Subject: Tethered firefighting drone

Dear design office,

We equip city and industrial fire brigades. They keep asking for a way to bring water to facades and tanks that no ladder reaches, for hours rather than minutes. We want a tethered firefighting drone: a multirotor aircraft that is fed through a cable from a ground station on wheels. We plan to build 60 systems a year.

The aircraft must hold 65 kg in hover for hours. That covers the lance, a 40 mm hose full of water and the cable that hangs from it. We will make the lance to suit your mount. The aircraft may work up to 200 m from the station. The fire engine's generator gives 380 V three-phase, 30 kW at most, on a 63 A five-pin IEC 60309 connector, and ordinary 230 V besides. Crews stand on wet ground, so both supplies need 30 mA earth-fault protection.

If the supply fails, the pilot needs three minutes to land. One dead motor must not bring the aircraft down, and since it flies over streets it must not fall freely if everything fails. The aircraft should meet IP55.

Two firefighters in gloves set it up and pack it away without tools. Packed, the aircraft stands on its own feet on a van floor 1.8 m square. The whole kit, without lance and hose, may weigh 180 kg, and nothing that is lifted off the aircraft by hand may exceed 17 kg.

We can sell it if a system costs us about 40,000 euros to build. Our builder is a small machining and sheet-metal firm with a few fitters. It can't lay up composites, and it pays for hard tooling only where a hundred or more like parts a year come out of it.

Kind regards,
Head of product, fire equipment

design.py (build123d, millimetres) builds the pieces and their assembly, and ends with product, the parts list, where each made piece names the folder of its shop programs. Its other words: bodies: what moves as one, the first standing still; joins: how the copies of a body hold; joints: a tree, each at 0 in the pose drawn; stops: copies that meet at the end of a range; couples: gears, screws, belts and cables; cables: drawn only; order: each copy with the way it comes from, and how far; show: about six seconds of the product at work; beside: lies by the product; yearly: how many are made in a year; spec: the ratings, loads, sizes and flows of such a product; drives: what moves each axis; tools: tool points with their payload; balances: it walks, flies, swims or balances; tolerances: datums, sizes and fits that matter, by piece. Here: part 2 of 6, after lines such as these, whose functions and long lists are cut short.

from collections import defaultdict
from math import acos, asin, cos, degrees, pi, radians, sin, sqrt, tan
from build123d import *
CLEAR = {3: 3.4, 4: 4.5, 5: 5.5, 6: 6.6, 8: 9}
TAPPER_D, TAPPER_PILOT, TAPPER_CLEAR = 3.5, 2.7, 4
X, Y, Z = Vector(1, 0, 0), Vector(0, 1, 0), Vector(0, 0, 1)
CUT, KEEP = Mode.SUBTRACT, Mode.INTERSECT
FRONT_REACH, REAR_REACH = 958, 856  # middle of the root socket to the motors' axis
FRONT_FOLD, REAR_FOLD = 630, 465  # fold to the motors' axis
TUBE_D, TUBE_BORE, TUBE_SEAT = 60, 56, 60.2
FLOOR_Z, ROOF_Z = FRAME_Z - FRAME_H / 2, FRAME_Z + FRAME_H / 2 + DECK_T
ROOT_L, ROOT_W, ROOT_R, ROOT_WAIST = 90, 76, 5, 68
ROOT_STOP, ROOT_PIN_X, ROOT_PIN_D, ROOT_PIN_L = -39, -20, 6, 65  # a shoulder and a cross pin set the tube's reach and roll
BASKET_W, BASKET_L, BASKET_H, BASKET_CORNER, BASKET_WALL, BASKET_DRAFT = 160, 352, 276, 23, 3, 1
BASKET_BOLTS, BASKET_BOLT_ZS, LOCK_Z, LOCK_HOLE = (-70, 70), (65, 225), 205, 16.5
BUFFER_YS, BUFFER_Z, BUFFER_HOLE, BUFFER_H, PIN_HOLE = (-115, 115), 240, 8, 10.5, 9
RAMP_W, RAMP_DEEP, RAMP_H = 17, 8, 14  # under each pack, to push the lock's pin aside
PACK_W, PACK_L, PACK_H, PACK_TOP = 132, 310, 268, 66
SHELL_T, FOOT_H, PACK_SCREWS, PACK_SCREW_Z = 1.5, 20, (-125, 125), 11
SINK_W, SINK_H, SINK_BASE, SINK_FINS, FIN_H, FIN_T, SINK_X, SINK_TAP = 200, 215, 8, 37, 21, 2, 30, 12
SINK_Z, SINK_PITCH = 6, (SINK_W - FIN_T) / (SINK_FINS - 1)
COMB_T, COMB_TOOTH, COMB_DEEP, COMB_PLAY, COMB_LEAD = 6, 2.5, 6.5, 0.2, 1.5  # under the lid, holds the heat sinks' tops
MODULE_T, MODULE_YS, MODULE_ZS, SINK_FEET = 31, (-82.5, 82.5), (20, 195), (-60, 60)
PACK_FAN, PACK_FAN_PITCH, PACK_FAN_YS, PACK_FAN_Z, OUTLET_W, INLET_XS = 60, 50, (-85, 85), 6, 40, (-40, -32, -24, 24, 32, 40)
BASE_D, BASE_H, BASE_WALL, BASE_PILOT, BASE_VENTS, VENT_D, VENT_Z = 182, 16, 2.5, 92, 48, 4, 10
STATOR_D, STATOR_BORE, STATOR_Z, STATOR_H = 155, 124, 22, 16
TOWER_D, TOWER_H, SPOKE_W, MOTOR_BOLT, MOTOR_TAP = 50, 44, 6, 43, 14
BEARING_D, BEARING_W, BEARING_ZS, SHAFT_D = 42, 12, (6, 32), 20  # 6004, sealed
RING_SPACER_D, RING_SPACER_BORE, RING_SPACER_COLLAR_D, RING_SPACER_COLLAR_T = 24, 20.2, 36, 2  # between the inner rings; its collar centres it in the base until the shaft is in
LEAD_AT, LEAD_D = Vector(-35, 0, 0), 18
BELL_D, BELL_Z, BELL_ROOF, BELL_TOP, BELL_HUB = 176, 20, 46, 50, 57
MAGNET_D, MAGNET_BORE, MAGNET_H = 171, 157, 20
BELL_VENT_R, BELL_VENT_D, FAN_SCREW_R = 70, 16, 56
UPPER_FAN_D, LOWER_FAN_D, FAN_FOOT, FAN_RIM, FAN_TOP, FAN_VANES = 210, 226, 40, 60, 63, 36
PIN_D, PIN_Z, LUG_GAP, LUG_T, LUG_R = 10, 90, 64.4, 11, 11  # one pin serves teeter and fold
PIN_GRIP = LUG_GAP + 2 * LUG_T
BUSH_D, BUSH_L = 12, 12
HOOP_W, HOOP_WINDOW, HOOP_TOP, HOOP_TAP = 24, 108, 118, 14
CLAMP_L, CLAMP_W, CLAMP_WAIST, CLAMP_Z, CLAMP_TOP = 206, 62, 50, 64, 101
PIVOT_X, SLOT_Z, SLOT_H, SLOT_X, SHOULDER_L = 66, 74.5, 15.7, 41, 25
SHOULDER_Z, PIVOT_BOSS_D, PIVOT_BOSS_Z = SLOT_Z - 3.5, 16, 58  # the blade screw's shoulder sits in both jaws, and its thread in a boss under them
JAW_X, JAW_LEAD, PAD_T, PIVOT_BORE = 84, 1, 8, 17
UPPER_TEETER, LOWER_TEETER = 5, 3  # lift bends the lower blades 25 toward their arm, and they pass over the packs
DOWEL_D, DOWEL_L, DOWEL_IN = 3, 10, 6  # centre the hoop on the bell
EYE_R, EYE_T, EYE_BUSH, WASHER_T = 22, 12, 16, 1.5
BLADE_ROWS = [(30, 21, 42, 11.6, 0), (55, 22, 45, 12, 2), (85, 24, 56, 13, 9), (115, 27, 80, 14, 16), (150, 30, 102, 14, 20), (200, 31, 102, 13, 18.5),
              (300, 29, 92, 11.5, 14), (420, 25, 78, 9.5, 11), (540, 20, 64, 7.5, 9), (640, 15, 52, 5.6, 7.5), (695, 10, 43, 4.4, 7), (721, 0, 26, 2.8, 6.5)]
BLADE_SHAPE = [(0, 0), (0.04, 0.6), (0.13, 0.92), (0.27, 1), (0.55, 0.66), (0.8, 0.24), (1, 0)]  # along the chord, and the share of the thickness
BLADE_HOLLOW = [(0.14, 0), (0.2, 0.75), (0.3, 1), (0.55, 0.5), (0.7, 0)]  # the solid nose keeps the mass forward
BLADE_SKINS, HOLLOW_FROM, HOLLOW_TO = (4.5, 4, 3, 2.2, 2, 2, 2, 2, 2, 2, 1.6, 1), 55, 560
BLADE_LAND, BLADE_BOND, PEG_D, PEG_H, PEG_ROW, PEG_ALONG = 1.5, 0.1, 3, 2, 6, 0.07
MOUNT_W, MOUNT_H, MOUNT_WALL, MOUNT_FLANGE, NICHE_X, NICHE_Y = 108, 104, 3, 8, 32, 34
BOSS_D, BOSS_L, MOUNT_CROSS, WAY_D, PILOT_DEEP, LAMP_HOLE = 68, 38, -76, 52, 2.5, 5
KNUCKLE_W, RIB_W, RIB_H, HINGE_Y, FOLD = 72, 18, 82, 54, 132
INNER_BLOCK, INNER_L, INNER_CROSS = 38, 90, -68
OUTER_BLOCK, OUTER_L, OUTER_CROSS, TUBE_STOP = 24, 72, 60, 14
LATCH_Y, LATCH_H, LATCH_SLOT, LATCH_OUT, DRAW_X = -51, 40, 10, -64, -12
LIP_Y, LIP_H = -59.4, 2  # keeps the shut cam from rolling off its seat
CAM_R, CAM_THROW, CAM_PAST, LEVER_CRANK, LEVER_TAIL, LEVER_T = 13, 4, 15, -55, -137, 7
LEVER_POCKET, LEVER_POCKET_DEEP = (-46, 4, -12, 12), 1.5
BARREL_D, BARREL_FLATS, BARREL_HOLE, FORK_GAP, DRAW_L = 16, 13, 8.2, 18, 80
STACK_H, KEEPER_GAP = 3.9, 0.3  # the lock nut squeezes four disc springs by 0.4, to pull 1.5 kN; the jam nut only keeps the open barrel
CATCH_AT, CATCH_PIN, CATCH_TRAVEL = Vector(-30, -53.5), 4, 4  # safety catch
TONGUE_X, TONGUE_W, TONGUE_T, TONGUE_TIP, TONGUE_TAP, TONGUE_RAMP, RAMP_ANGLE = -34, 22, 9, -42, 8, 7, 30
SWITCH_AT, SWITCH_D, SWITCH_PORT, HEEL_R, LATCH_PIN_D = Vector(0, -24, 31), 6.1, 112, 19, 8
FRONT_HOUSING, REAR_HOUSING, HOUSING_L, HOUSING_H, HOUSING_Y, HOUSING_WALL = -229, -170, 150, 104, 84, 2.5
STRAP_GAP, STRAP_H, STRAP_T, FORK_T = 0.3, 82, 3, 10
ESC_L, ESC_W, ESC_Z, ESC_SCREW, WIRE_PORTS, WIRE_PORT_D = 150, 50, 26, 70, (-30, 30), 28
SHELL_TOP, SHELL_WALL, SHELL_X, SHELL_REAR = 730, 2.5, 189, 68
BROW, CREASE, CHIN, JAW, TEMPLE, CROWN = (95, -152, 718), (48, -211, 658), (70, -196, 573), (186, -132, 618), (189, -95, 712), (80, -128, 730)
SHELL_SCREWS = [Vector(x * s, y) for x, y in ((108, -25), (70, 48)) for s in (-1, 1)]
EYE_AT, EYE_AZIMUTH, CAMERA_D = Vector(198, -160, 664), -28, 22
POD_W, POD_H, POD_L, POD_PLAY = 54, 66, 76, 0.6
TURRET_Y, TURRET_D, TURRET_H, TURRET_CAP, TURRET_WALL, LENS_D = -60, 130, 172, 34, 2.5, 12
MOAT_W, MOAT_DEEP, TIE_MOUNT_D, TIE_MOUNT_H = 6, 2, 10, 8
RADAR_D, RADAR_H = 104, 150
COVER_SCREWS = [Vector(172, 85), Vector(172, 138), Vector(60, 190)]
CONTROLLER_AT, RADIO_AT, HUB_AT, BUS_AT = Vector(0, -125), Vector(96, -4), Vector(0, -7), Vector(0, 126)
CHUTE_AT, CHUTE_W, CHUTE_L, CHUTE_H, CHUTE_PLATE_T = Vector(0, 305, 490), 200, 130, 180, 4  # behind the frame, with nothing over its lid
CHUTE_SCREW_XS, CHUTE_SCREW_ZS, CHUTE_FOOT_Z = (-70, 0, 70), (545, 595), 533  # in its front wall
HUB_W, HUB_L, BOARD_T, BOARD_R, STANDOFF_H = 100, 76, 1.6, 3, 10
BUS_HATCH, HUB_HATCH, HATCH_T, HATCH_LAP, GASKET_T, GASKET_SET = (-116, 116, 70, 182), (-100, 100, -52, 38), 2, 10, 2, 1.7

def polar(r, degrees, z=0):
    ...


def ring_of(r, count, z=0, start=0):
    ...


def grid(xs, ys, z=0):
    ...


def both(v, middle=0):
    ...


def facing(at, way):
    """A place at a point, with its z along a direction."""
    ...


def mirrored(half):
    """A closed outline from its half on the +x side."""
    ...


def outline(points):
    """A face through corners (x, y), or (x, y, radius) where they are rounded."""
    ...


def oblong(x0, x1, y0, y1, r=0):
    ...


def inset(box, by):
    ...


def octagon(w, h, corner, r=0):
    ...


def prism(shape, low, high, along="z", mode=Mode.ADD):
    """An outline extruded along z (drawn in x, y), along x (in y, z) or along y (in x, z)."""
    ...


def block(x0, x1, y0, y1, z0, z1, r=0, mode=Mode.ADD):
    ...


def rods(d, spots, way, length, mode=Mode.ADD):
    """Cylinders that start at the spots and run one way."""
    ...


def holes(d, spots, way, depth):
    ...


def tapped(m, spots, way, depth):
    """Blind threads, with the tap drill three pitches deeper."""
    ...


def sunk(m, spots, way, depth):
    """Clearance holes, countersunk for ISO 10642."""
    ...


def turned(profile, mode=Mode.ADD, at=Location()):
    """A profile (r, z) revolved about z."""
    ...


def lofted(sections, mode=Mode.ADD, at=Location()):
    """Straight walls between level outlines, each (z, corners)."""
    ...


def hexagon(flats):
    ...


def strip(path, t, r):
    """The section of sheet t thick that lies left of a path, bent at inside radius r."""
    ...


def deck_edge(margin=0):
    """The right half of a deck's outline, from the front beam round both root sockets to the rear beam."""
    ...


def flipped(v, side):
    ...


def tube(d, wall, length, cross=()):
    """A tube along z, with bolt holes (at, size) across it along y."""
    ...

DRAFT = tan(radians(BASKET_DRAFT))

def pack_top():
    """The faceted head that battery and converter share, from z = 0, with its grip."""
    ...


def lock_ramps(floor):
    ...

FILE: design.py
PACK_IN_W, PACK_IN_L = PACK_W / 2 - SHELL_T, PACK_L / 2 - SHELL_T - 0.3
PACK_FAN_SCREWS = [Vector(s * PACK_FAN_PITCH / 2, y + s * PACK_FAN_PITCH / 2) for y in PACK_FAN_YS for s in (-1, 1)]
PACK_PORTS = [Vector(x, y, PACK_TOP - 14) for x, y in ((-37, -117), (37, -117), (-37, 117))]  # minus, plus, tether: all outside the rotors' sweep


def sink_comb():
    """A wall between the fans. Its horns go down behind the heat sinks' bases, and its tooth between them, in the middle air channel."""
    top, y = SINK_Z + SINK_H - PACK_H, SINK_PITCH / 2
    back, tip, horn, tooth, edge = top + 0.5, top - COMB_DEEP, SINK_X + COMB_PLAY, SINK_X - SINK_BASE - COMB_PLAY, PACK_IN_W - 4
    prism(mirrored([(horn, back), (horn, tip + COMB_LEAD), (horn + COMB_LEAD, tip), (horn + 10, tip), (edge, -FOOT_H), (edge, PACK_FAN_Z)]), *both(COMB_T / 2, y), "y")
    root, end = oblong(*both(tooth), *both(COMB_TOOTH / 2, y)), oblong(*both(tooth - COMB_LEAD), *both(COMB_TOOTH / 2 - 0.5, y))
    lofted([(tip, end), (tip + COMB_LEAD, root), (back, root)])


def make_converter_lid():
    with BuildPart() as lid:
        pack_top()
        block(*both(PACK_IN_W), *both(PACK_IN_L), -FOOT_H, 0, 3)
        block(*both(PACK_IN_W - 8), *both(PACK_IN_L - 8), -FOOT_H, 0, 3, CUT)
        lofted([(0, octagon(PACK_W - 2, PACK_L - 2, 10)), (21, octagon(PACK_W - 2, PACK_L - 2, 16)), (29, octagon(PACK_W - 10, PACK_L - 14, 16))], CUT)
        block(*both(PACK_IN_W), *both(PACK_IN_L), -3, 0, 3)
        block(*both(PACK_IN_W - 8), *both(PACK_IN_L - 8), -3, 0, 3, CUT)
        for y in PACK_FAN_YS:
            lofted([(28, oblong(-52, 52, y - 24, y + 50) if y > 0 else oblong(-52, 52, y - 50, y + 24)), (48, oblong(-46, 46, y - 24, y + 44) if y > 0 else oblong(-46, 46, y - 44, y + 24))], CUT)
        for x in INLET_XS:  # air inlets, on top and under the grip
            for y in PACK_FAN_YS:
                block(*both(2.75, x), *both(20, y), 40, PACK_TOP, 0, CUT)
            block(*both(2.75, x), -42, 42, 28, PACK_TOP - 33, 0, CUT)
        prism(octagon(PACK_W, PACK_L, 10), PACK_FAN_Z, PACK_FAN_Z + 2.5)  # parts the fans' suction from their blast
        sink_comb()
        holes(PACK_FAN - 3, grid([0], PACK_FAN_YS, PACK_FAN_Z), Z, 2.5)
        holes(18, [Vector(p.X, p.Y, PACK_FAN_Z) for p in PACK_PORTS], Z, 2.5)
        rods(9, [p + Z * PACK_FAN_Z for p in PACK_FAN_SCREWS], Z, 43)
        holes(TAPPER_PILOT, [p + Z * PACK_FAN_Z for p in PACK_FAN_SCREWS], Z, 14)
        for side in (-1, 1):
            holes(TAPPER_PILOT, grid([side * PACK_IN_W], PACK_SCREWS, -PACK_SCREW_Z), -X * side, 9)
        holes(16.4, PACK_PORTS, -Z, 20)
    return lid.part


def make_converter_terminal():
    return bushing(16, 14, 22, 16, 2)


def make_converter_foot():
    with BuildPart() as foot:
        block(*both(PACK_IN_W), *both(PACK_IN_L), 0, FOOT_H, 3)
        block(*both(PACK_IN_W - 3), *both(PACK_IN_L - 3), SINK_Z, FOOT_H, 3, CUT)
        for side in (-1, 1):
            rods(10, grid([side * PACK_IN_W], PACK_SCREWS, PACK_SCREW_Z), -X * side, 12)
            holes(TAPPER_PILOT, grid([side * PACK_IN_W], PACK_SCREWS, PACK_SCREW_Z), -X * side, 11)
            prism([(side * (PACK_W / 2 - x), z) for x, z in ((12, 0), (0, 0), (0, FOOT_H), (4.5, FOOT_H), (4.5, 13), (12, 6))], *both(RAMP_W / 2), "y")
        lock_ramps(0)
        block(*both(OUTLET_W / 2), *both(SINK_W / 2 - 2), 0, SINK_Z, 8, CUT)  # the only way out is between the fins
        sunk(4, grid(both(SINK_X - SINK_BASE / 2), SINK_FEET), Z, SINK_Z)
    return foot.part


def make_converter_shell():
    x, y = PACK_W / 2, PACK_L / 2
    with BuildPart() as shell:
        prism(strip([(0.2, -y), (x, -y), (x, y), (0.2, y)], SHELL_T, 2), 0, PACK_H)
        holes(TAPPER_CLEAR, [Vector(x, s, z) for s in PACK_SCREWS for z in (PACK_SCREW_Z, PACK_H - PACK_SCREW_Z)], -X, SHELL_T)
        holes(PIN_HOLE, [Vector(x, 0, LOCK_Z - BASKET_WALL)], -X, SHELL_T)
        block(x - SHELL_T, x, *both(RAMP_W / 2 + 0.3), 0, FOOT_H + 0.3, mode=CUT)
    return shell.part


def sink_section():
    fins = [y for y in (SINK_W / 2 - k * SINK_PITCH for k in range(SINK_FINS)) if abs(abs(y - FIN_T / 2) - MODULE_YS[1]) > 1]  # none where the module's screws come through
    comb = [(-SINK_BASE - high, y - step) for y in fins for high, step in ((0, 0), (FIN_H, 0), (FIN_H, FIN_T), (0, FIN_T))]
    return [(0, -SINK_W / 2), (0, SINK_W / 2), *comb[1:-1]]


MODULE_SPOTS = [Vector(0, y, z) for y in MODULE_YS for z in MODULE_ZS]


def make_heat_sink():
    with BuildPart() as sink:
        prism(sink_section(), 0, SINK_H)
        holes(4, MODULE_SPOTS, -X, SINK_BASE)
        tapped(4, grid([-SINK_BASE / 2], SINK_FEET), Z, SINK_TAP)
    return sink.part


def make_power_module():
    with BuildPart() as module:
        prism(oblong(*both(SINK_W / 2 - 4), 8, SINK_H - 8, 4), 0, 5, "x")
        prism(oblong(*both(SINK_W / 2 - 24), 8, SINK_H - 28, 4), 5, MODULE_T, "x")
        holes(CLEAR[4], MODULE_SPOTS, X, 5)
    return module.part


def fan(size, pitch, hole, deep=25):
    with BuildPart() as frame:
        for z in (0, deep - 4):
            block(*both(size / 2), *both(size / 2), z, z + 4, 4)
        rods(size - 0.4, [Vector()], Z, deep)
        holes(size - 3.8, [Vector()], Z, deep)
        rods(0.4 * size, [Vector()], Z, deep - 2)
        with PolarLocations(size / 4, 4, 45):
            Box(size / 2 - 2, 4, 3, align=(Align.CENTER, Align.CENTER, Align.MIN))
        with Locations((0, 0, deep / 2 + 1.5)), PolarLocations(0.32 * size - 2, 7):
            Box(0.3 * size, 0.22 * size, 1.2, rotation=(35, 0, 0))
        holes(hole, grid(both(pitch / 2), both(pitch / 2)), Z, deep)
    return frame.part


def make_converter_fan():
    return fan(PACK_FAN, PACK_FAN_PITCH, 4.3)


# ---------------------------------------------------------------- motor
MOTOR_BOLTS = grid(both(MOTOR_BOLT), both(MOTOR_BOLT))
BELL_VENTS, FAN_SCREWS = ring_of(BELL_VENT_R, 12, 0, 15), ring_of(FAN_SCREW_R, 4, 0, 45)
HOOP_SCREWS = grid(both(6.5), both(LUG_GAP / 2 + LUG_T / 2))
HOOP_DOWELS = grid([0], both(LUG_GAP / 2 + LUG_T / 2))
SEAT_R, SEAT_TOP, FLOOR_T = STATOR_BORE / 2 - 0.03, STATOR_Z + STATOR_H, 2.5
BEARING_SEAT = BEARING_D / 2 - 0.004  # K7
BASE_OUTSIDE = [(BASE_PILOT / 2 - 0.55, -2), (BASE_PILOT / 2 - 0.05, -1.5), (BASE_PILOT / 2 - 0.05, 0), (BASE_D / 2 - 3, 0), (BASE_D / 2, 3), (BASE_D / 2, BASE_H),
                (SEAT_R + 2, BASE_H), (SEAT_R + 2, STATOR_Z), (SEAT_R, STATOR_Z), (SEAT_R, SEAT_TOP - 0.5), (SEAT_R - 0.5, SEAT_TOP), (TOWER_D / 2, SEAT_TOP), (TOWER_D / 2, TOWER_H)]
BASE_INSIDE = [(BEARING_D / 2 + 0.5, TOWER_H), (BEARING_SEAT, TOWER_H - 0.5), (BEARING_SEAT, BEARING_ZS[1]), (18.5, BEARING_ZS[1]), (18.5, BEARING_ZS[0] + BEARING_W),
               (BEARING_SEAT, BEARING_ZS[0] + BEARING_W), (BEARING_SEAT, -1.5), (BEARING_D / 2 + 0.5, -2)]


LEAD_WAY = (-SEAT_R - 14, -LEAD_D / 2 - 2, 0), (-SEAT_R + 14, LEAD_D / 2 + 2, 0)
BASE_VENT_SPOTS = ring_of(BASE_D / 2, BASE_VENTS, VENT_Z, 180 / BASE_VENTS)


def make_motor_base():
    with BuildPart() as base:
        turned(BASE_OUTSIDE + BASE_INSIDE)
        with BuildSketch(Plane.XY.offset(FLOOR_T)) as channel:  # air under the windings
            Circle(BASE_D / 2 - BASE_WALL)
            Circle(SEAT_R + 5.5, mode=CUT)
        extrude(amount=BASE_H, mode=CUT)
        with BuildSketch(Plane.XY.offset(FLOOR_T)) as sectors:
            Circle(SEAT_R - 6.5)
            Circle(TOWER_D / 2, mode=CUT)
            for angle in (45, -45):
                Rectangle(STATOR_D, SPOKE_W, rotation=angle, mode=CUT)
            fillet(sectors.vertices(), 7)
        extrude(amount=TOWER_H, mode=CUT)
        block(LEAD_WAY[0][0], LEAD_WAY[1][0], LEAD_WAY[0][1], LEAD_WAY[1][1], FLOOR_T, TOWER_H, mode=CUT)  # the leads' way to the windings
        tapped(6, MOTOR_BOLTS, Z, MOTOR_TAP)
        holes(LEAD_D, [LEAD_AT - Z * 2], Z, 6)
        with Locations(*[facing(p, -Vector(p.X, p.Y)) for p in BASE_VENT_SPOTS]):
            Cylinder(VENT_D / 2, 3 * BASE_WALL, mode=CUT)
    return base.part


def make_stator():
    with BuildPart() as stator:  # 36 slots, wound and varnished
        turned(oblong(STATOR_BORE / 2, STATOR_BORE / 2 + 4, STATOR_Z, SEAT_TOP, 0.5))
        turned(oblong(STATOR_D / 2 - 2, STATOR_D / 2, STATOR_Z, SEAT_TOP))
        with Locations((0, 0, STATOR_Z + STATOR_H / 2)), PolarLocations((STATOR_D + STATOR_BORE) / 4 + 1, 36):
            Box(11.5, 9, STATOR_H + 9)
    return stator.part


BELL_OUTSIDE = [(BELL_D / 2, BELL_Z), (BELL_D / 2, BELL_TOP - 1), (BELL_D / 2 - 1, BELL_TOP), (16, BELL_TOP), (16, BELL_HUB)]
BELL_INSIDE = [(SHAFT_D / 2 + 0.5, BELL_HUB), (SHAFT_D / 2, BELL_HUB - 0.5), (SHAFT_D / 2, BELL_ROOF), (MAGNET_D / 2 - 2, BELL_ROOF), (MAGNET_D / 2 - 2, BELL_Z + MAGNET_H),
               (MAGNET_D / 2 + 0.03, BELL_Z + MAGNET_H), (MAGNET_D / 2 + 0.03, BELL_Z + 0.5), (MAGNET_D / 2 + 0.53, BELL_Z)]


def make_motor_bell():
    with BuildPart() as bell:
        turned(BELL_OUTSIDE + BELL_INSIDE)
        for d, spots in ((BELL_VENT_D, BELL_VENTS), (TAPPER_CLEAR, FAN_SCREWS), (CLEAR[5], HOOP_SCREWS), (DOWEL_D + 0.02, HOOP_DOWELS)):
            holes(d, [p + Z * BELL_TOP for p in spots], -Z, BELL_TOP - BELL_ROOF)
    return bell.part


CLIP_Z, SHAFT_PRESS = BEARING_ZS[0] - 1.3, SHAFT_D + 0.07
SHAFT_OUTSIDE = [(SHAFT_D / 2 - 0.5, 1), (SHAFT_D / 2, 1.5), (SHAFT_D / 2, CLIP_Z), (9.5, CLIP_Z), (9.5, BEARING_ZS[0]), (SHAFT_D / 2, BEARING_ZS[0]), (SHAFT_D / 2, BELL_ROOF - 1),
                 (SHAFT_PRESS / 2, BELL_ROOF), (SHAFT_PRESS / 2, BELL_HUB), (12.5, BELL_HUB), (12.5, BELL_HUB + 2.5)]
SHAFT_BORE = 12


def make_motor_shaft():
    with BuildPart() as shaft:
        turned([*SHAFT_OUTSIDE, (SHAFT_BORE / 2, SHAFT_OUTSIDE[-1][1]), (SHAFT_BORE / 2, SHAFT_OUTSIDE[0][1])])
    return shaft.part


RING_SPACER_Z = BEARING_ZS[0] + BEARING_W
RING_SPACER_L = BEARING_ZS[1] - RING_SPACER_Z  # as long as the base's shoulder between the outer rings
RING_SPACER_COLLAR = both(RING_SPACER_COLLAR_T / 2, RING_SPACER_L / 2)
RING_SPACER_OUTSIDE = [(RING_SPACER_D / 2, 0), (RING_SPACER_D / 2, RING_SPACER_COLLAR[0]), *((RING_SPACER_COLLAR_D / 2, z) for z in RING_SPACER_COLLAR),
                       (RING_SPACER_D / 2, RING_SPACER_COLLAR[1]), (RING_SPACER_D / 2, RING_SPACER_L)]
RING_SPACER_INSIDE = [(RING_SPACER_BORE / 2 + 0.5, RING_SPACER_L), (RING_SPACER_BORE / 2, RING_SPACER_L - 0.5), (RING_SPACER_BORE / 2, 0.5), (RING_SPACER_BORE / 2 + 0.5, 0)]


def make_bearing_spacer():
    with BuildPart() as spacer:
        turned(RING_SPACER_OUTSIDE + RING_SPACER_INSIDE)
    return spacer.part


def make_circlip():
    with BuildPart() as clip:
        turned(oblong(9.5, 12.6, 0, 1.2))
        block(-1.8, 1.8, -15, 0, 0, 1.2, mode=CUT)
    return clip.part


def fan_ring(d, slots, teeter):
    r, skirt = d / 2, BELL_D / 2 + 0.3
    stop_z = round(PIN_Z - (PIN_Z - CLAMP_Z) * cos(radians(teeter)) - JAW_X * sin(radians(teeter)) - 0.05, 1)
    with BuildPart() as ring:
        turned([(skirt, FAN_FOOT), (skirt + 2, FAN_FOOT), (r, FAN_FOOT + 8), (r, FAN_RIM - 1), (r - 2, FAN_RIM + 0.3), (45, FAN_TOP), (0, FAN_TOP),
                (0, FAN_TOP - 2), (45, FAN_TOP - 2), (r - 2, FAN_RIM - 1.7), (r - 2, FAN_FOOT + 9.5), (skirt, FAN_FOOT + 2.5)])
        for low, high in slots:
            turned(oblong(r - 3, r + 1, low, high), CUT)
        with BuildPart():
            vane = Plane.XZ.location * outline([(80, BELL_TOP), (skirt, BELL_TOP), (skirt, FAN_FOOT + 1), (r - 0.2, FAN_FOOT + 8.5), (r - 0.2, FAN_RIM - 1.2), (80, FAN_RIM)])
            extrude([Rot(0, 0, 360 * k / FAN_VANES) * vane for k in range(FAN_VANES)], amount=0.8, both=True)
        with BuildPart():  # a trough in which the blade clamp rocks
            block(*both(JAW_X + 6), *both(CLAMP_W / 2 + 3), BELL_TOP, FAN_TOP, 5)
            turned([(0, BELL_TOP), (r - 2, BELL_TOP), (r - 2, FAN_RIM - 0.5), (45, FAN_TOP - 1), (0, FAN_TOP - 1)], KEEP)
        block(*both(JAW_X + 4), *both(CLAMP_W / 2 + 1), stop_z, FAN_TOP + 1, 3, CUT)
        block(*both(PIVOT_X + PIVOT_BOSS_D / 2 + 2), *both(CLAMP_W / 2 - 2), BELL_TOP, FAN_TOP, 3, CUT)
        rods(9, [p + Z * BELL_TOP for p in FAN_SCREWS], Z, FAN_TOP - BELL_TOP - 1)
        holes(TAPPER_PILOT, [p + Z * BELL_TOP for p in FAN_SCREWS], Z, 10.5)
        for side in (-1, 1):
            block(*both(HOOP_W / 2 + 0.4), *both(LUG_T / 2 + 0.4, side * (LUG_GAP + LUG_T) / 2), BELL_TOP, FAN_TOP + 1, mode=CUT)
    return ring.part


def make_upper_fan_ring():
    return fan_ring(UPPER_FAN_D, [(50, 52), (55, 57)], UPPER_TEETER)


def make_lower_fan_ring():
    return fan_ring(LOWER_FAN_D, [(50.5, 56.5)], LOWER_TEETER)


def make_hoop():
    inner, outer = LUG_GAP / 2, PIN_GRIP / 2
    with BuildPart() as hoop:
        prism([(outer, BELL_TOP), (outer, HOOP_TOP, 14), (-outer, HOOP_TOP, 14), (-outer, BELL_TOP), (-inner, BELL_TOP),
               (-inner, HOOP_WINDOW, 5.5), (inner, HOOP_WINDOW, 5.5), (inner, BELL_TOP)], *both(HOOP_W / 2), "x")
        holes(PIN_D, [Vector(0, outer, PIN_Z)], -Y, PIN_GRIP)
        tapped(5, [p + Z * BELL_TOP for p in HOOP_SCREWS], Z, HOOP_TAP)
        holes(DOWEL_D, [p + Z * BELL_TOP for p in HOOP_DOWELS], Z, DOWEL_IN + 1)
    return hoop.part


def make_teeter_pad():
    with BuildPart() as pad:
        block(*both(HOOP_W / 2), -22, 22, HOOP_WINDOW - PAD_T, HOOP_WINDOW)
    return pad.part


def make_blade_clamp():
    end, w, waist = CLAMP_L / 2, CLAMP_W / 2, CLAMP_WAIST / 2
    side = [(16, w, 8), (28, waist, 12), (52, waist, 30), (84, w, 30), (end, w, 10)]
    with BuildPart() as clamp:
        prism(mirrored([*((x, -y, r) for x, y, r in side), *reversed(side)]), CLAMP_Z, CLAMP_TOP)
        for way in (-1, 1):
            prism([(way * SLOT_X, SLOT_Z, 5.5), (way * (JAW_X - 2 * JAW_LEAD), SLOT_Z), (way * JAW_X, SLOT_Z - JAW_LEAD), (way * JAW_X, 0), (way * CLAMP_L, 0),
                   (way * CLAMP_L, SLOT_Z + SLOT_H), (way * SLOT_X, SLOT_Z + SLOT_H, 5.5)], -w, w, "y", CUT)
        prism(oblong(-28, 28, CLAMP_Z - 10, CLAMP_Z + 14, 8), -w, w, "y", CUT)
        rods(PIVOT_BOSS_D, grid(both(PIVOT_X), [0], CLAMP_Z), -Z, CLAMP_Z - PIVOT_BOSS_Z)
        pivots = grid(both(PIVOT_X), [0], CLAMP_TOP)
        holes(PIVOT_BORE, pivots, -Z, CLAMP_TOP - SHOULDER_Z - SHOULDER_L)
        holes(PIN_D, pivots, -Z, CLAMP_TOP - SHOULDER_Z)  # H7, for the shoulder of ISO 7379
        holes(8, pivots, -Z, CLAMP_TOP - PIVOT_BOSS_Z)
        holes(BUSH_D, [Vector(0, w, PIN_Z)], -Y, CLAMP_W)
    return clamp.part


PIN_GROOVE = PIN_GRIP + 0.2
PIN_OUTSIDE = [(PIN_D / 2 - 0.52, -PIN_GROOVE - 3.5), (PIN_D / 2 - 0.02, -PIN_GROOVE - 3), (PIN_D / 2 - 0.02, -PIN_GROOVE - 1.05), (4, -PIN_GROOVE - 1.05), (4, -PIN_GROOVE),
               (PIN_D / 2 - 0.02, -PIN_GROOVE), (PIN_D / 2 - 0.02, -1), (4.7, -1), (4.7, 0), (7.5, 0), (7.5, 3)]


def make_hinge_pin():
    with BuildPart() as pin:
        turned([*PIN_OUTSIDE, (0, PIN_OUTSIDE[-1][1]), (0, PIN_OUTSIDE[0][1])])
    return pin.part


def make_e_clip():
    with BuildPart() as clip:
        turned(oblong(4, 8, 0, 1))
        block(0, 9, -3.3, 3.3, 0, 1, mode=CUT)
    return clip.part


def make_bush(bore, length, flange):
    r = bore / 2
    with BuildPart() as bush:
        turned([(r, 1 - length), (r + 0.8, 1 - length), (r + 1, 1.6 - length), (r + 1, 0), (flange / 2, 0), (flange / 2, 1), (r, 1, 0.9)])
    return bush.part


def make_blade_screw():
    r = PIN_D / 2 - 0.02  # f9
    with BuildPart() as screw:
        turned([(0, -13), (3.4, -13), (4, -12.4), (4, -2.8), (3.1, -2.8), (3.1, 0), (r, 0), (r, SHOULDER_L), (8, SHOULDER_L), (8, SHOULDER_L + 6.4), (7.4, SHOULDER_L + 7), (0, SHOULDER_L + 7)])
        prism(hexagon(5), SHOULDER_L + 2.8, SHOULDER_L + 7, mode=CUT)
    return screw.part


def blade_point(row, hand, along, lift=0):
    """A point of a section: along runs from 0 at the leading edge to 1 at the trailing one, lift is square to the chord."""
    x, lead, chord, _, angle = row
    back, a = along * chord - lead, radians(angle)
    return Vector(x, hand * (-back * cos(a) - lift * sin(a)), -back * sin(a) + lift * cos(a))


def blade_camber(row, along):
    return 0.008 * row[2] * min(row[4], 14) * along * (1 - along)


def between(upper, lower, parameters):
    """A section between two curves, whose ends are joined by straight lines."""
    curves = [Edge.make_spline(points, parameters=parameters) for points in (upper, lower)]
    return Face(Wire([curves[0], Edge.make_line(upper[-1], lower[-1]), curves[1], Edge.make_line(lower[0], upper[0])]))


def blade_section(row, hand):
    skins = [[blade_point(row, hand, u, blade_camber(row, u) + way * f * (row[3] - BLADE_LAND) / 2) + Z * way * BLADE_LAND / 2 for u, f in BLADE_SHAPE] for way in (1, -1)]
    return between(*skins, [u ** 0.75 for u, _ in BLADE_SHAPE])


def blade_hollow(hand, way, grow=0):
    """What is cored out of a shell from its bonding face."""
    def section(row, skin):
        spots = [(u + 0.03 * grow * ((u > 0.5) - (u < 0.3)), grow + 0.25 + f * (row[3] / 2 - skin - 0.25)) for u, f in BLADE_HOLLOW]
        roof = [blade_point(row, hand, u, blade_camber(row, u)) + Z * way * lift for u, lift in spots]
        return between(roof, [Vector(p.X, p.Y, -way * 60) for p in roof], [u for u, _ in spots])

    with BuildPart(mode=Mode.PRIVATE) as room:
        loft([section(row, skin) for row, skin in zip(BLADE_ROWS, BLADE_SKINS)])
        block(HOLLOW_FROM - grow, HOLLOW_TO + grow, -100, 100, -100, 100, mode=KEEP)
    return room.part


def under_camber(hand):
    """All the room under the sections' camber lines, along which the shells part."""
    def below(row):
        alongs = (-0.04, 0.15, 0.33, 0.6, 0.82, 1.04)
        line = [blade_point(row, hand, u, blade_camber(row, u)) for u in alongs]
        ends = [Vector(row[0], y * hand, z) for y, z in ((-150, line[-1].Z), (-150, -100), (150, -100), (150, line[0].Z))]
        return Face(Wire([Edge.make_spline(line, parameters=alongs), *(Edge.make_line(a, b) for a, b in zip([line[-1], *ends], [*ends, line[0]]))]))

    sections = [below(row) for row in BLADE_ROWS]
    with BuildPart(mode=Mode.PRIVATE) as room:
        loft(sections)
        extrude(sections[0], amount=150, dir=-X)
        extrude(sections[-1], amount=100, dir=X)
    return room.part


def blade_shell(hand, way):
    """Along x from its pivot, lifting toward z; hand 1 turns anticlockwise; way 1 is the upper shell and -1 the lower.
    Bonded, the two are a closed box that flutters only above 3000 rpm."""
    peg = blade_point(BLADE_ROWS[PEG_ROW], hand, PEG_ALONG, blade_camber(BLADE_ROWS[PEG_ROW], PEG_ALONG)) + Z * PEG_H
    with BuildPart() as shell:
        loft([blade_section(row, hand) for row in BLADE_ROWS])
        lofted([(z, [(-r, -r, r - 2), (16 + r, -r, 3), (16 + r, r, 3), (-r, r, r - 2)]) for z, r in ((-way * EYE_T / 2, EYE_R + 0.1), (way * EYE_T / 2, EYE_R - 0.1))])
        add(Pos(0, 0, way * BLADE_BOND / 2) * under_camber(hand), mode=CUT if way > 0 else KEEP)
        add(blade_hollow(hand, way), mode=CUT)
        holes(EYE_BUSH + 0.1, [-Z * EYE_T / 2], Z, EYE_T)
        if way > 0:
            rods(PEG_D, [peg], -Z, 2 * PEG_H)
        else:
            holes(PEG_D + 0.2, [peg], -Z, 2 * PEG_H + 0.3)
    return shell.part


def make_blade_ccw():
    return blade_shell(1, 1)


def make_blade_ccw_underside():
    return blade_shell(1, -1)


def make_blade_cw():
    return blade_shell(-1, 1)


def make_blade_cw_underside():
    return blade_shell(-1, -1)


# ---------------------------------------------------------------- arm
def make_motor_mount():
    w, h = MOUNT_W / 2, MOUNT_H / 2
    far, x, y = w - MOUNT_WALL, NICHE_X - MOUNT_WALL, NICHE_Y - MOUNT_WALL
    with BuildPart() as mount:
        block(-w, w, -w, w, -h, h, w - MOTOR_BOLT)
        rods(BOSS_D, [-X * w], -X, BOSS_L)
        prism(mirrored([(x, -far, 9), (x, -y, 2), (far, -y, 9), (far, y, 9), (x, y, 2), (x, far, 9)]), -h, h, mode=CUT)
        for sx in (-1, 1):  # niches for the motors' bolts
            for sy in (-1, 1):
                niche = [(sx * NICHE_X, MOUNT_FLANGE - h, 4.5), (sx * w, MOUNT_FLANGE - h), (sx * w, h - MOUNT_FLANGE), (sx * NICHE_X, h - MOUNT_FLANGE, 4.5)]
                prism(niche, *sorted((sy * NICHE_Y, sy * w)), "y", CUT)
        for way in (Z, -Z):
            holes(BASE_PILOT, [-way * h], way, PILOT_DEEP)
        holes(CLEAR[6], [p + Z * h for p in MOTOR_BOLTS], -Z, MOUNT_H)
        holes(TUBE_SEAT, [-X * w], -X, BOSS_L)
        holes(WAY_D, [-X * w], X, 2 * MOUNT_WALL)
        holes(CLEAR[6], [Vector(MOUNT_CROSS, BOSS_D / 2, 0)], -Y, BOSS_D)
        holes(LAMP_HOLE, [Vector(MOTOR_BOLT, NICHE_Y, 0)], -Y, 2 * MOUNT_WALL)
    return mount.part


def make_arm_lamp():
    w = MOUNT_W / 2
    with BuildPart() as lamp:
        prism([(NICHE_X, NICHE_Y), (w, NICHE_Y), (w, w - 15), (w - 15, w), (NICHE_X, w)], -28, 28)
        prism([(w - 1, w - 14), (w + 0.5, w - 12.5), (w - 12.5, w + 0.5), (w - 14, w - 1)], -25, 25)  # lens
    return lamp.part


def knuckle(way, block_l, length, cross, lugs, plan, lip=0):
    """Half of a fold. It runs from the parting face along x (way 1) or against it; lugs is the hinge's side of its section."""
    w, h, slot = KNUCKLE_W / 2, PIN_GRIP / 2, LATCH_SLOT / 2
    latch = [(-w, h, 9), (-w, LATCH_H / 2, 6), (LATCH_OUT, LATCH_H / 2, 4), (LATCH_OUT, slot), (-w - 2, slot, 4.5)]
    upper = lugs + latch
    with BuildPart() as half:
        prism(upper + [(p[0], -p[1], *p[2:]) for p in reversed(upper)], *sorted((-way * LUG_R, way * (block_l + lip))), "x")
        prism([(way * p[0], *p[1:]) for p in plan], -h, h, mode=KEEP)
        with BuildSketch(Plane.YZ) as sleeve:
            Circle(BOSS_D / 2)
            Rectangle(RIB_W, RIB_H)
            fillet(sleeve.vertices().filter_by(lambda v: abs(abs(v.Y) - RIB_H / 2) > 1 and abs(v.X) < RIB_W), 8.5)
        extrude(amount=way * length)
        holes(TUBE_SEAT, [X * way * TUBE_STOP], X * way, length)
        holes(WAY_D, [Vector()], X * way, length)
        holes(CLEAR[6], [Vector(cross, 0, h)], -Z, 2 * h)
    return half.part


def lug_plan(block_l, crown, lip=0):
    y, r = HINGE_Y, LUG_R
    seat = [(block_l + lip, 2 * LATCH_OUT), (block_l + lip, LIP_Y), (block_l, LIP_Y)] if lip else [(block_l, 2 * LATCH_OUT)]
    return [*seat, (block_l, y - 8, 6), *crown, (-r, y - r, 5), (0, y - r), (0, 2 * LATCH_OUT)]


def make_inner_knuckle():
    w, h, tip = KNUCKLE_W / 2, PIN_GRIP / 2, HINGE_Y + LUG_R + 2
    with BuildPart() as half:
        add(knuckle(-1, INNER_BLOCK, INNER_L, INNER_CROSS, [(w, LUG_GAP / 2, 5.5), (tip, LUG_GAP / 2), (tip, h)], lug_plan(INNER_BLOCK, [(10, HINGE_Y + LUG_R, 12), (-LUG_R, HINGE_Y + LUG_R, LUG_R)])))
        holes(PIN_D, [Vector(0, HINGE_Y, h)], -Z, 2 * h)
        holes(LATCH_PIN_D, [Vector(DRAW_X, LATCH_Y, LATCH_H / 2)], -Z, LATCH_H)
        holes(SWITCH_D, [SWITCH_AT], -X, INNER_BLOCK)
        holes(8, [CATCH_AT], Z, LATCH_H / 2)
        holes(SWITCH_D, [CATCH_AT], -Z, LATCH_H / 2)
    return half.part


def make_outer_knuckle():
    w, h = KNUCKLE_W / 2, PIN_GRIP / 2
    heel = polar(HEEL_R, 180 - FOLD + degrees(asin((HINGE_Y - w - 3) / HEEL_R))) + Y * HINGE_Y  # meets the inner knuckle's side when folded
    plan = lug_plan(OUTER_BLOCK, [(heel.X - 0.9, heel.Y + 5.6, 3), (-LUG_R, HINGE_Y + 3, LUG_R)], LIP_H)
    with BuildPart() as half:
        add(knuckle(1, OUTER_BLOCK, OUTER_L, OUTER_CROSS, [(heel.Y + 4, 20), (HINGE_Y + LUG_R, CLAMP_W / 2), (w, CLAMP_W / 2, 5.5), (w, h, 5)], plan, LIP_H))
        holes(BUSH_D, [Vector(0, HINGE_Y, h)], -Z, 2 * h)
    return half.part


LEVER_BACK = LATCH_OUT - 6
CAM_OFFSET = polar(CAM_THROW, 180 - CAM_PAST)
CAM_AT = Vector(OUTER_BLOCK + CAM_R - CAM_OFFSET.X, LATCH_Y)


TONGUE_SCREWS = grid(both(6, TONGUE_X), [LEVER_BACK])


def make_latch_lever():
    c, back, outside = CAM_AT + CAM_OFFSET, LEVER_BACK, LEVER_BACK - LEVER_T
    neck = c.Y - CAM_R * tan(radians(22.5))
    with BuildPart() as lever:
        prism([(c.X + CAM_R, c.Y + CAM_R, CAM_R), (c.X - CAM_R, c.Y + CAM_R, CAM_R), (c.X - CAM_R, neck, CAM_R), (c.X - CAM_R + neck - back, back, 5.5),
               (LEVER_CRANK, back, 6), (LEVER_CRANK - 15, -BOSS_D / 2, 4), (LEVER_CRANK - 27, -BOSS_D / 2, 4), (LEVER_CRANK - 35, -44, 8), (LEVER_TAIL, -44, 2.5), (LEVER_TAIL, -50, 2.5),
               (LEVER_CRANK - 39, -53, 30), (LEVER_CRANK - 5, outside, 30), (c.X + CAM_R, outside, 16)], *both(LATCH_H / 2))
        prism(oblong(c.X - 2 * CAM_R, c.X + 2 * CAM_R, *both(FORK_GAP / 2), 4.5), outside, 0, "y", CUT)
        prism(oblong(*LEVER_POCKET, 4.5), outside, outside + LEVER_POCKET_DEEP, "y", CUT)
        holes(CLEAR[4], TONGUE_SCREWS, -Y, LEVER_T)
        holes(BARREL_D, [CAM_AT + Z * LATCH_H / 2], -Z, LATCH_H)
    return lever.part


def make_latch_tongue():
    """With the lever shut it lies between the inner knuckle's ears, where the catch's pin drops into it and a switch senses it."""
    top = TONGUE_T / 2
    with BuildPart() as tongue:
        prism([(LEVER_BACK, -top), (TONGUE_TIP, -top), (TONGUE_TIP, top - TONGUE_RAMP * tan(radians(RAMP_ANGLE))), (TONGUE_TIP - TONGUE_RAMP, top), (LEVER_BACK, top)], *both(TONGUE_W / 2, TONGUE_X), "x")
        holes(CATCH_PIN + 0.5, [CATCH_AT + Z * top], -Z, CATCH_TRAVEL + 1)
        tapped(4, TONGUE_SCREWS, Y, TONGUE_TAP)
    return tongue.part

def make_latch_spring():
    """Two nested pairs, rim to rim, as squeezed."""
    with BuildPart() as stack:
        turned([(4.1, 0), (8, STACK_H / 2 - 1.8), (8, STACK_H / 2 + 1.8), (4.1, STACK_H), (4.1, STACK_H - 1.8), (7.6, STACK_H / 2), (4.1, 1.8)])
    return stack.part


CATCH_THREAD = (LATCH_H - LATCH_SLOT) / 2


def make_catch_body():
    with BuildPart() as body:
        turned([(0, -CATCH_THREAD), (3.4, -CATCH_THREAD), (4, 0.6 - CATCH_THREAD), (4, 0), (0, 0)])
        prism(hexagon(10), 0, 5)
        holes(CATCH_PIN + 0.06, [Z * 5], -Z, CATCH_THREAD + 5)
    return body.part


def make_catch_pin():
    r, tip = CATCH_PIN / 2, -CATCH_THREAD - CATCH_TRAVEL
    with BuildPart() as pin:
        turned([(0, tip), (r - 0.5, tip), (r, tip + 0.5), (r, 5.3), (5.5, 5.3), (5.5, 11, 4), (9, 15, 2), (9, 19, 2), (5, 22.3, 5), (0, 22.3)])
    return pin.part


BARREL_OUTSIDE = [(BARREL_D / 2 - 0.53, -LATCH_H / 2), (BARREL_D / 2 - 0.03, 0.5 - LATCH_H / 2), (BARREL_D / 2 - 0.03, LATCH_H / 2 - 0.5), (BARREL_D / 2 - 0.53, LATCH_H / 2)]


def make_latch_barrel():
    with BuildPart() as barrel:
        turned([*BARREL_OUTSIDE, (0, LATCH_H / 2), (0, -LATCH_H / 2)])
        for side in (-1, 1):
            block(*sorted((side * BARREL_FLATS / 2, side * BARREL_D)), *both(BARREL_D), *both(FORK_GAP / 2), mode=CUT)
        holes(BARREL_HOLE, [X * BARREL_D], -X, 2 * BARREL_D)
    return barrel.part


def make_draw_bolt():
    with BuildPart() as bolt:
        rods(18, [-Z * 4.5], Z, 9)
        rods(8, [Vector()], X, DRAW_L)
        holes(8.1, [-Z * 4.5], Z, 9)
    return bolt.part


def make_lock_switch():
    with BuildPart() as switch:
        rods(SWITCH_D - 0.1, [Vector()], Z, 25)
    return switch.part


def inner_tube_length(front):
    return (FRONT_REACH - FRONT_FOLD if front else REAR_REACH - REAR_FOLD) - ROOT_STOP - TUBE_STOP


def inner_tube(front):
    with BuildPart() as pipe:
        add(tube(TUBE_D, (TUBE_D - TUBE_BORE) / 2, inner_tube_length(front), [(-INNER_CROSS - TUBE_STOP, CLEAR[6])]))
        holes(12, [Z * (SWITCH_PORT - TUBE_STOP)], Vector(SWITCH_AT.Y, -SWITCH_AT.Z), TUBE_D)
        holes(ROOT_PIN_D, [Vector(TUBE_D, 0, inner_tube_length(front) + ROOT_STOP - ROOT_PIN_X)], -X, 2 * TUBE_D)
    return pipe.part


def outer_tube(fold, housing):
    """Along x, in the arm's frame."""
    with BuildPart() as pipe:
        rods(TUBE_D, [X * (TUBE_STOP - fold)], X, fold - TUBE_STOP - MOUNT_W / 2)
        holes(TUBE_BORE, [-X * fold], X, fold)
        holes(CLEAR[6], [Vector(OUTER_CROSS - fold, 0, TUBE_D)], -Z, 2 * TUBE_D)
        holes(CLEAR[6], [Vector(MOUNT_CROSS, TUBE_D, 0)], -Y, 2 * TUBE_D)
        holes(WIRE_PORT_D, grid([housing + x for x in WIRE_PORTS], [0]), Y, TUBE_D)
    return pipe.part


def make_front_inner_tube():
    return inner_tube(True)


def make_rear_inner_tube():
    return inner_tube(False)


def make_front_outer_tube():
    return outer_tube(FRONT_FOLD, FRONT_HOUSING)


def make_rear_outer_tube():
    return outer_tube(REAR_FOLD, REAR_HOUSING)


ESC_SCREWS = [Vector(x, HOUSING_Y, z) for x in both(ESC_SCREW) for z in both(ESC_Z)]


STRAP_SCREWS = [Vector(x, 0, z) for x in both(52) for z in both(STRAP_H / 2 - 4)]
ALONG_Y = Rot(-90, 0, 0)


def housing_sections(wall):
    """From the strap to the controllers, with a degree of draft."""
    rows = [(STRAP_GAP + wall, STRAP_H / 2), (30 + wall / 3, STRAP_H / 2 + 0.6), (44 + wall / 3, HOUSING_H / 2 - 0.7), (HOUSING_Y, HOUSING_H / 2)]
    return [(y, oblong(*both(HOUSING_L / 2 - wall - DRAFT * (HOUSING_Y - y)), *both(h - wall), 5 - wall)) for y, h in rows]


def make_controller_housing():
    with BuildPart() as housing:
        lofted(housing_sections(0), at=ALONG_Y)
        with BuildPart(mode=CUT):
            lofted(housing_sections(HOUSING_WALL), at=ALONG_Y)
            holes(TUBE_D + 2 * HOUSING_WALL, [-X * HOUSING_L], X, 2 * HOUSING_L)
            for p in ESC_SCREWS:
                turned([(0, -HOUSING_Y), (5.2, -HOUSING_Y), (4.1, 0), (0, 0)], CUT, facing(p, Y))
            for p in STRAP_SCREWS:
                turned([(0, 0), (3.4, 0), (3.2, 14), (0, 14)], CUT, facing(p, Y))
        holes(TUBE_D, [-X * HOUSING_L], X, 2 * HOUSING_L)
        for p in ESC_SCREWS:  # the long bosses are cored from the tube's side
            turned([(0, -HOUSING_Y), (2.9, -HOUSING_Y), (1.9, -14), (0, -14)], CUT, facing(p, Y))
        holes(WIRE_PORT_D, grid(WIRE_PORTS, [0]), Y, 50)
        holes(TAPPER_PILOT, ESC_SCREWS, -Y, 12)
        holes(TAPPER_PILOT, STRAP_SCREWS, Y, 12)
    return housing.part


def make_housing_strap():
    end, r = HOUSING_L / 2 - DRAFT * HOUSING_Y, TUBE_D / 2 + HOUSING_WALL
    with BuildPart() as strap:
        rods(2 * r, [-X * end], X, 2 * end)
        turned([(0, end - 4), (r + 4, end - 3), (r + 4, end), (0, end)], at=Rot(0, 90, 0))
        prism(oblong(*both(end), *both(STRAP_H / 2), 5), -STRAP_GAP - STRAP_T, -STRAP_GAP, "y")
        prism(mirrored([(end - DRAFT * 40, -40), (end, -STRAP_GAP)]), *both(STRAP_H), mode=KEEP)
        lofted([(-40, octagon(82, 38, 10, 3)), (0, octagon(78, 34, 10, 3))], CUT, ALONG_Y)
        holes(TUBE_D, [-X * HOUSING_L], X, 2 * HOUSING_L)
        holes(TAPPER_CLEAR, STRAP_SCREWS, -Y, 5)
    return strap.part


def make_blade_fork():
    """For the road, the strap round the folded blades and the arm is hooked on its horns; the strap is taken off."""
    r = BOSS_D / 2 + 4
    with BuildPart() as fork:
        rods(2 * r, [Vector()], X, FORK_T)
        for way in (-1, 1):
            prism([(10, way * 20), (10, way * (r + 2), 6), (-44, way * (r + 4), 20), (-84, way * (r + 18), 3), (-86, way * (r + 10), 3), (-44, way * 24, 12), (-26, way * 8)], 0, FORK_T, "x")
        holes(TUBE_D + 0.3, [Vector()], X, FORK_T)
    return fork.part


def make_motor_controller():
    with BuildPart() as esc:
        prism(oblong(*both(ESC_L / 2), *both(ESC_W / 2 + 0.8), 4), 0, 3, "y")
        prism(oblong(*both(ESC_L / 2 - 16), *both(ESC_W / 2 - 3), 4), -22, 0, "y")
        with Locations(*[(0, 6, z) for z in range(-20, 21, 8)]):
            Box(ESC_L - 30, 6, 2)
        holes(TAPPER_CLEAR, grid(both(ESC_SCREW), [0]), Y, 3)
    return esc.part


# ---------------------------------------------------------------- shell, covers and turret
def around(at, xs, ys):
    return [at + p for p in grid(xs, ys)]


CONTROLLER_SCREWS, RADIO_SCREWS = around(CONTROLLER_AT, both(45), both(25)), around(RADIO_AT, both(32), [0])
PILOT_AT, FUSE_SCREWS = Vector(0, -174), grid([0], both(12))


def hatch_screws(box):
    x0, x1, y0, y1 = inset(box, HATCH_LAP / 2)
    return grid([x0 + (x1 - x0) * k / 3 for k in range(4)], (y0, y1)) + grid((x0, x1), [(y0 + y1) / 2])


ROOF_THREADS = SHELL_SCREWS + hatch_screws(BUS_HATCH) + hatch_screws(HUB_HATCH) + [flipped(p, side) for side in (-1, 1) for p in COVER_SCREWS]
PILOT_SCREWS, CHUTE_SCREWS = around(PILOT_AT, both(15), [0]), [Vector(x, CHUTE_AT.Y - CHUTE_L / 2, z) for x in CHUTE_SCREW_XS for z in CHUTE_SCREW_ZS]
HUB_HOLES, BUS_FEET = grid(both(HUB_W / 2 - 5), both(HUB_L / 2 - 5)), grid(both(55), [0])
HUB_SOCKETS = [Vector(13 * k - 32.5, y) for y in both(HUB_L / 2 - 7) for k in range(6)]
TURRET_SCREWS, RADAR_SCREWS, TURRET_PORT, TURRET_PORT_D = ring_of(57, 3, 0, 90), ring_of(30, 3, 0, 30), Vector(0, -57), 6


def shell_solid(inset):
    """The faceted nose, its faces moved in by inset; the room inside is open below."""
    def left(p):
        return (-p[0], *p[1:])

    def aft(p):
        return (p[0], p[1] + 100, p[2])

    facets = [(CROWN, left(CROWN), BROW), (BROW, left(BROW), CREASE), (CREASE, left(CREASE), CHIN), (BROW, CREASE, JAW), (CREASE, CHIN, JAW), (BROW, JAW, TEMPLE),
              (BROW, TEMPLE, CROWN), (CROWN, aft(CROWN), TEMPLE), ((SHELL_X, -58, 0), (SHELL_X, -58, 100), (95, SHELL_REAR, 0))]
    with BuildPart() as solid:
        block(*both(SHELL_X - inset), CREASE[1] - 10, SHELL_REAR - inset, CHIN[2] - 2 * inset, SHELL_TOP - inset)
        for corners in facets + ([] if inset else [(CHIN, aft(CHIN), JAW)]):
            for side in (1, -1):
                a, b, c = (flipped(Vector(p), side) for p in corners)
                normal = (b - a).cross(c - a).normalized()
                normal *= 1 if normal.dot(a - Vector(0, -100, 670)) > 0 else -1
                if side > 0 or abs(normal.X) > 1e-6:
                    split(bisect_by=Plane(a - normal * inset, z_dir=normal), keep=Keep.BOTTOM)
    return solid.part


def eye_frame(side):
    way = flipped(polar(1, EYE_AZIMUTH), side)
    return Plane(flipped(EYE_AT, side), x_dir=way.cross(Z), z_dir=way).location


def on_facet(corners, shares, side):
    """A point on a facet of the nose, and the facet's outward normal."""
    a, b, c = (flipped(Vector(p), side) for p in corners)
    normal = (b - a).cross(c - a).normalized()
    return a * shares[0] + b * shares[1] + c * shares[2], normal if normal.Y < 0 else -normal


# Screws in the chin's corners and in the cheeks hold the mounts to which the cameras' leads are tied
TIE_SPOTS = [on_facet(*spot, side) for side in (-1, 1) for spot in (((CREASE, CHIN, (0, *CHIN[1:])), (0.2, 0.62, 0.18)), ((CREASE, CHIN, JAW), (0.2, 0.2, 0.6)))]


def make_tie_mount():
    with BuildPart() as mount:
        rods(TIE_MOUNT_D, [Vector()], -Z, TIE_MOUNT_H)
        holes(TAPPER_PILOT, [Vector()], -Z, TIE_MOUNT_H)
        block(2.2, 3.8, *both(TIE_MOUNT_D), -6, -2, mode=CUT)
    return mount.part


def make_nose_shell():
    with BuildPart() as shell:
        add(shell_solid(0))
        block(-32, 32, CHIN[1] - 9, CHIN[1] + 1, CHIN[2], CHIN[2] + 16, 3)
        add(shell_solid(SHELL_WALL), mode=CUT)
        prism(mirrored(deck_edge(1.5)), CHIN[2] - 1, ROOF_Z + 0.5, mode=CUT)
        with BuildPart():
            rods(13, [p + Z * ROOF_Z for p in SHELL_SCREWS], Z, SHELL_TOP - ROOF_Z)
            add(shell_solid(1), mode=KEEP)
        holes(CLEAR[3], [p + Z * ROOF_Z for p in SHELL_SCREWS], Z, 4)
        holes(8.5, [p + Z * (ROOF_Z + 4) for p in SHELL_SCREWS], Z, 30)
        top = Vector(0, TURRET_Y, SHELL_TOP)
        with BuildPart():  # a moat round the turret, and the wall under it
            turned(oblong(TURRET_D / 2 - 2, TURRET_D / 2 + MOAT_W + 3, -SHELL_WALL - MOAT_DEEP, 0), at=Pos(top))
            add(shell_solid(1), mode=KEEP)
        turned(oblong(TURRET_D / 2 + 0.5, TURRET_D / 2 + MOAT_W, -MOAT_DEEP, 0), CUT, Pos(top))
        for at, way in TIE_SPOTS:
            holes(TAPPER_CLEAR, [at], -way, SHELL_WALL)
        holes(90, [top], -Z, SHELL_WALL)
        holes(TAPPER_CLEAR, [top + p for p in TURRET_SCREWS], -Z, SHELL_WALL)
        holes(TURRET_PORT_D, [top + TURRET_PORT], -Z, SHELL_WALL)
        for side in (-1, 1):  # each pod stands on its opening's sill, and the adhesive fills the rest
            extrude(Pos(0, 0, POD_PLAY / 2) * eye_frame(side) * outline(octagon(POD_W + POD_PLAY, POD_H + POD_PLAY, 12, 4)), amount=POD_L, dir=-flipped(polar(1, EYE_AZIMUTH), side), mode=CUT)
    return shell.part


def make_camera_pod():
    with BuildPart() as pod:
        lofted([(-POD_L, octagon(POD_W, POD_H, 12, 4)), (-14, octagon(POD_W, POD_H, 12, 4)), (0, octagon(POD_W - 18, POD_H - 20, 9, 4))])
        prism(octagon(POD_W - 5, POD_H - 5, 10.5, 3), -POD_L, -16, mode=CUT)
        holes(CAMERA_D + 0.4, [Vector()], -Z, 16)
    return pod.part


def make_side_camera():
    with BuildPart() as camera:
        turned([(0, -22), (CAMERA_D / 2, -22), (CAMERA_D / 2, 0), (16, 0), (16, 4), (13, 5), (12, 15, 9), (0, 15)])
    return camera.part


def make_radome():
    r = TURRET_D / 2
    with BuildPart() as radome:
        turned([(10, 0), (r, 0), (r, TURRET_H), (r - TURRET_WALL, TURRET_H), (r - TURRET_WALL, 14), (RADAR_D / 2 + 0.5, 14), (RADAR_D / 2 + 0.5, 4), (10, 4)])
        holes(TAPPER_PILOT, TURRET_SCREWS, Z, 12)
        holes(CLEAR[4], RADAR_SCREWS, Z, 4)
        holes(TURRET_PORT_D, [TURRET_PORT], Z, 14)
    return radome.part


TURRET_LENSES = ring_of(TURRET_D / 2, 4, 14, 45)


def make_turret_cap():
    r, lip = TURRET_D / 2, TURRET_D / 2 - TURRET_WALL - 0.35
    with BuildPart() as cap:
        turned([(lip, -8), (lip, 0), (r - 0.8, 0), (r, 1), (r, TURRET_CAP - 10, 4), (r - 9, TURRET_CAP, 10), (0, TURRET_CAP), (0, TURRET_CAP - 2.5), (r - 11, TURRET_CAP - 2.5), (lip - 2, TURRET_CAP - 12), (lip - 2, -8)])
        for p in TURRET_LENSES:
            holes(LENS_D + 0.4, [p], -Vector(p.X, p.Y).normalized(), 8)
    return cap.part


def make_turret_camera():
    with BuildPart() as camera:
        turned([(0, -16), (LENS_D / 2, -16), (LENS_D / 2, 1, 2), (0, 1)])
    return camera.part


def make_radar():
    with BuildPart() as radar:
        turned([(0, 0), (RADAR_D / 2, 0), (RADAR_D / 2, 24), (44, 30), (44, RADAR_H, 10), (0, RADAR_H)])
        holes(4, RADAR_SCREWS, Z, 9)
    return radar.part


ANTENNA_SCREWS = grid([0], both(16))
MARKER_AT = Pos(20, -ROOT_W / 2 - 7, 26) * Rot(90, 0, 0)  # on the rear root
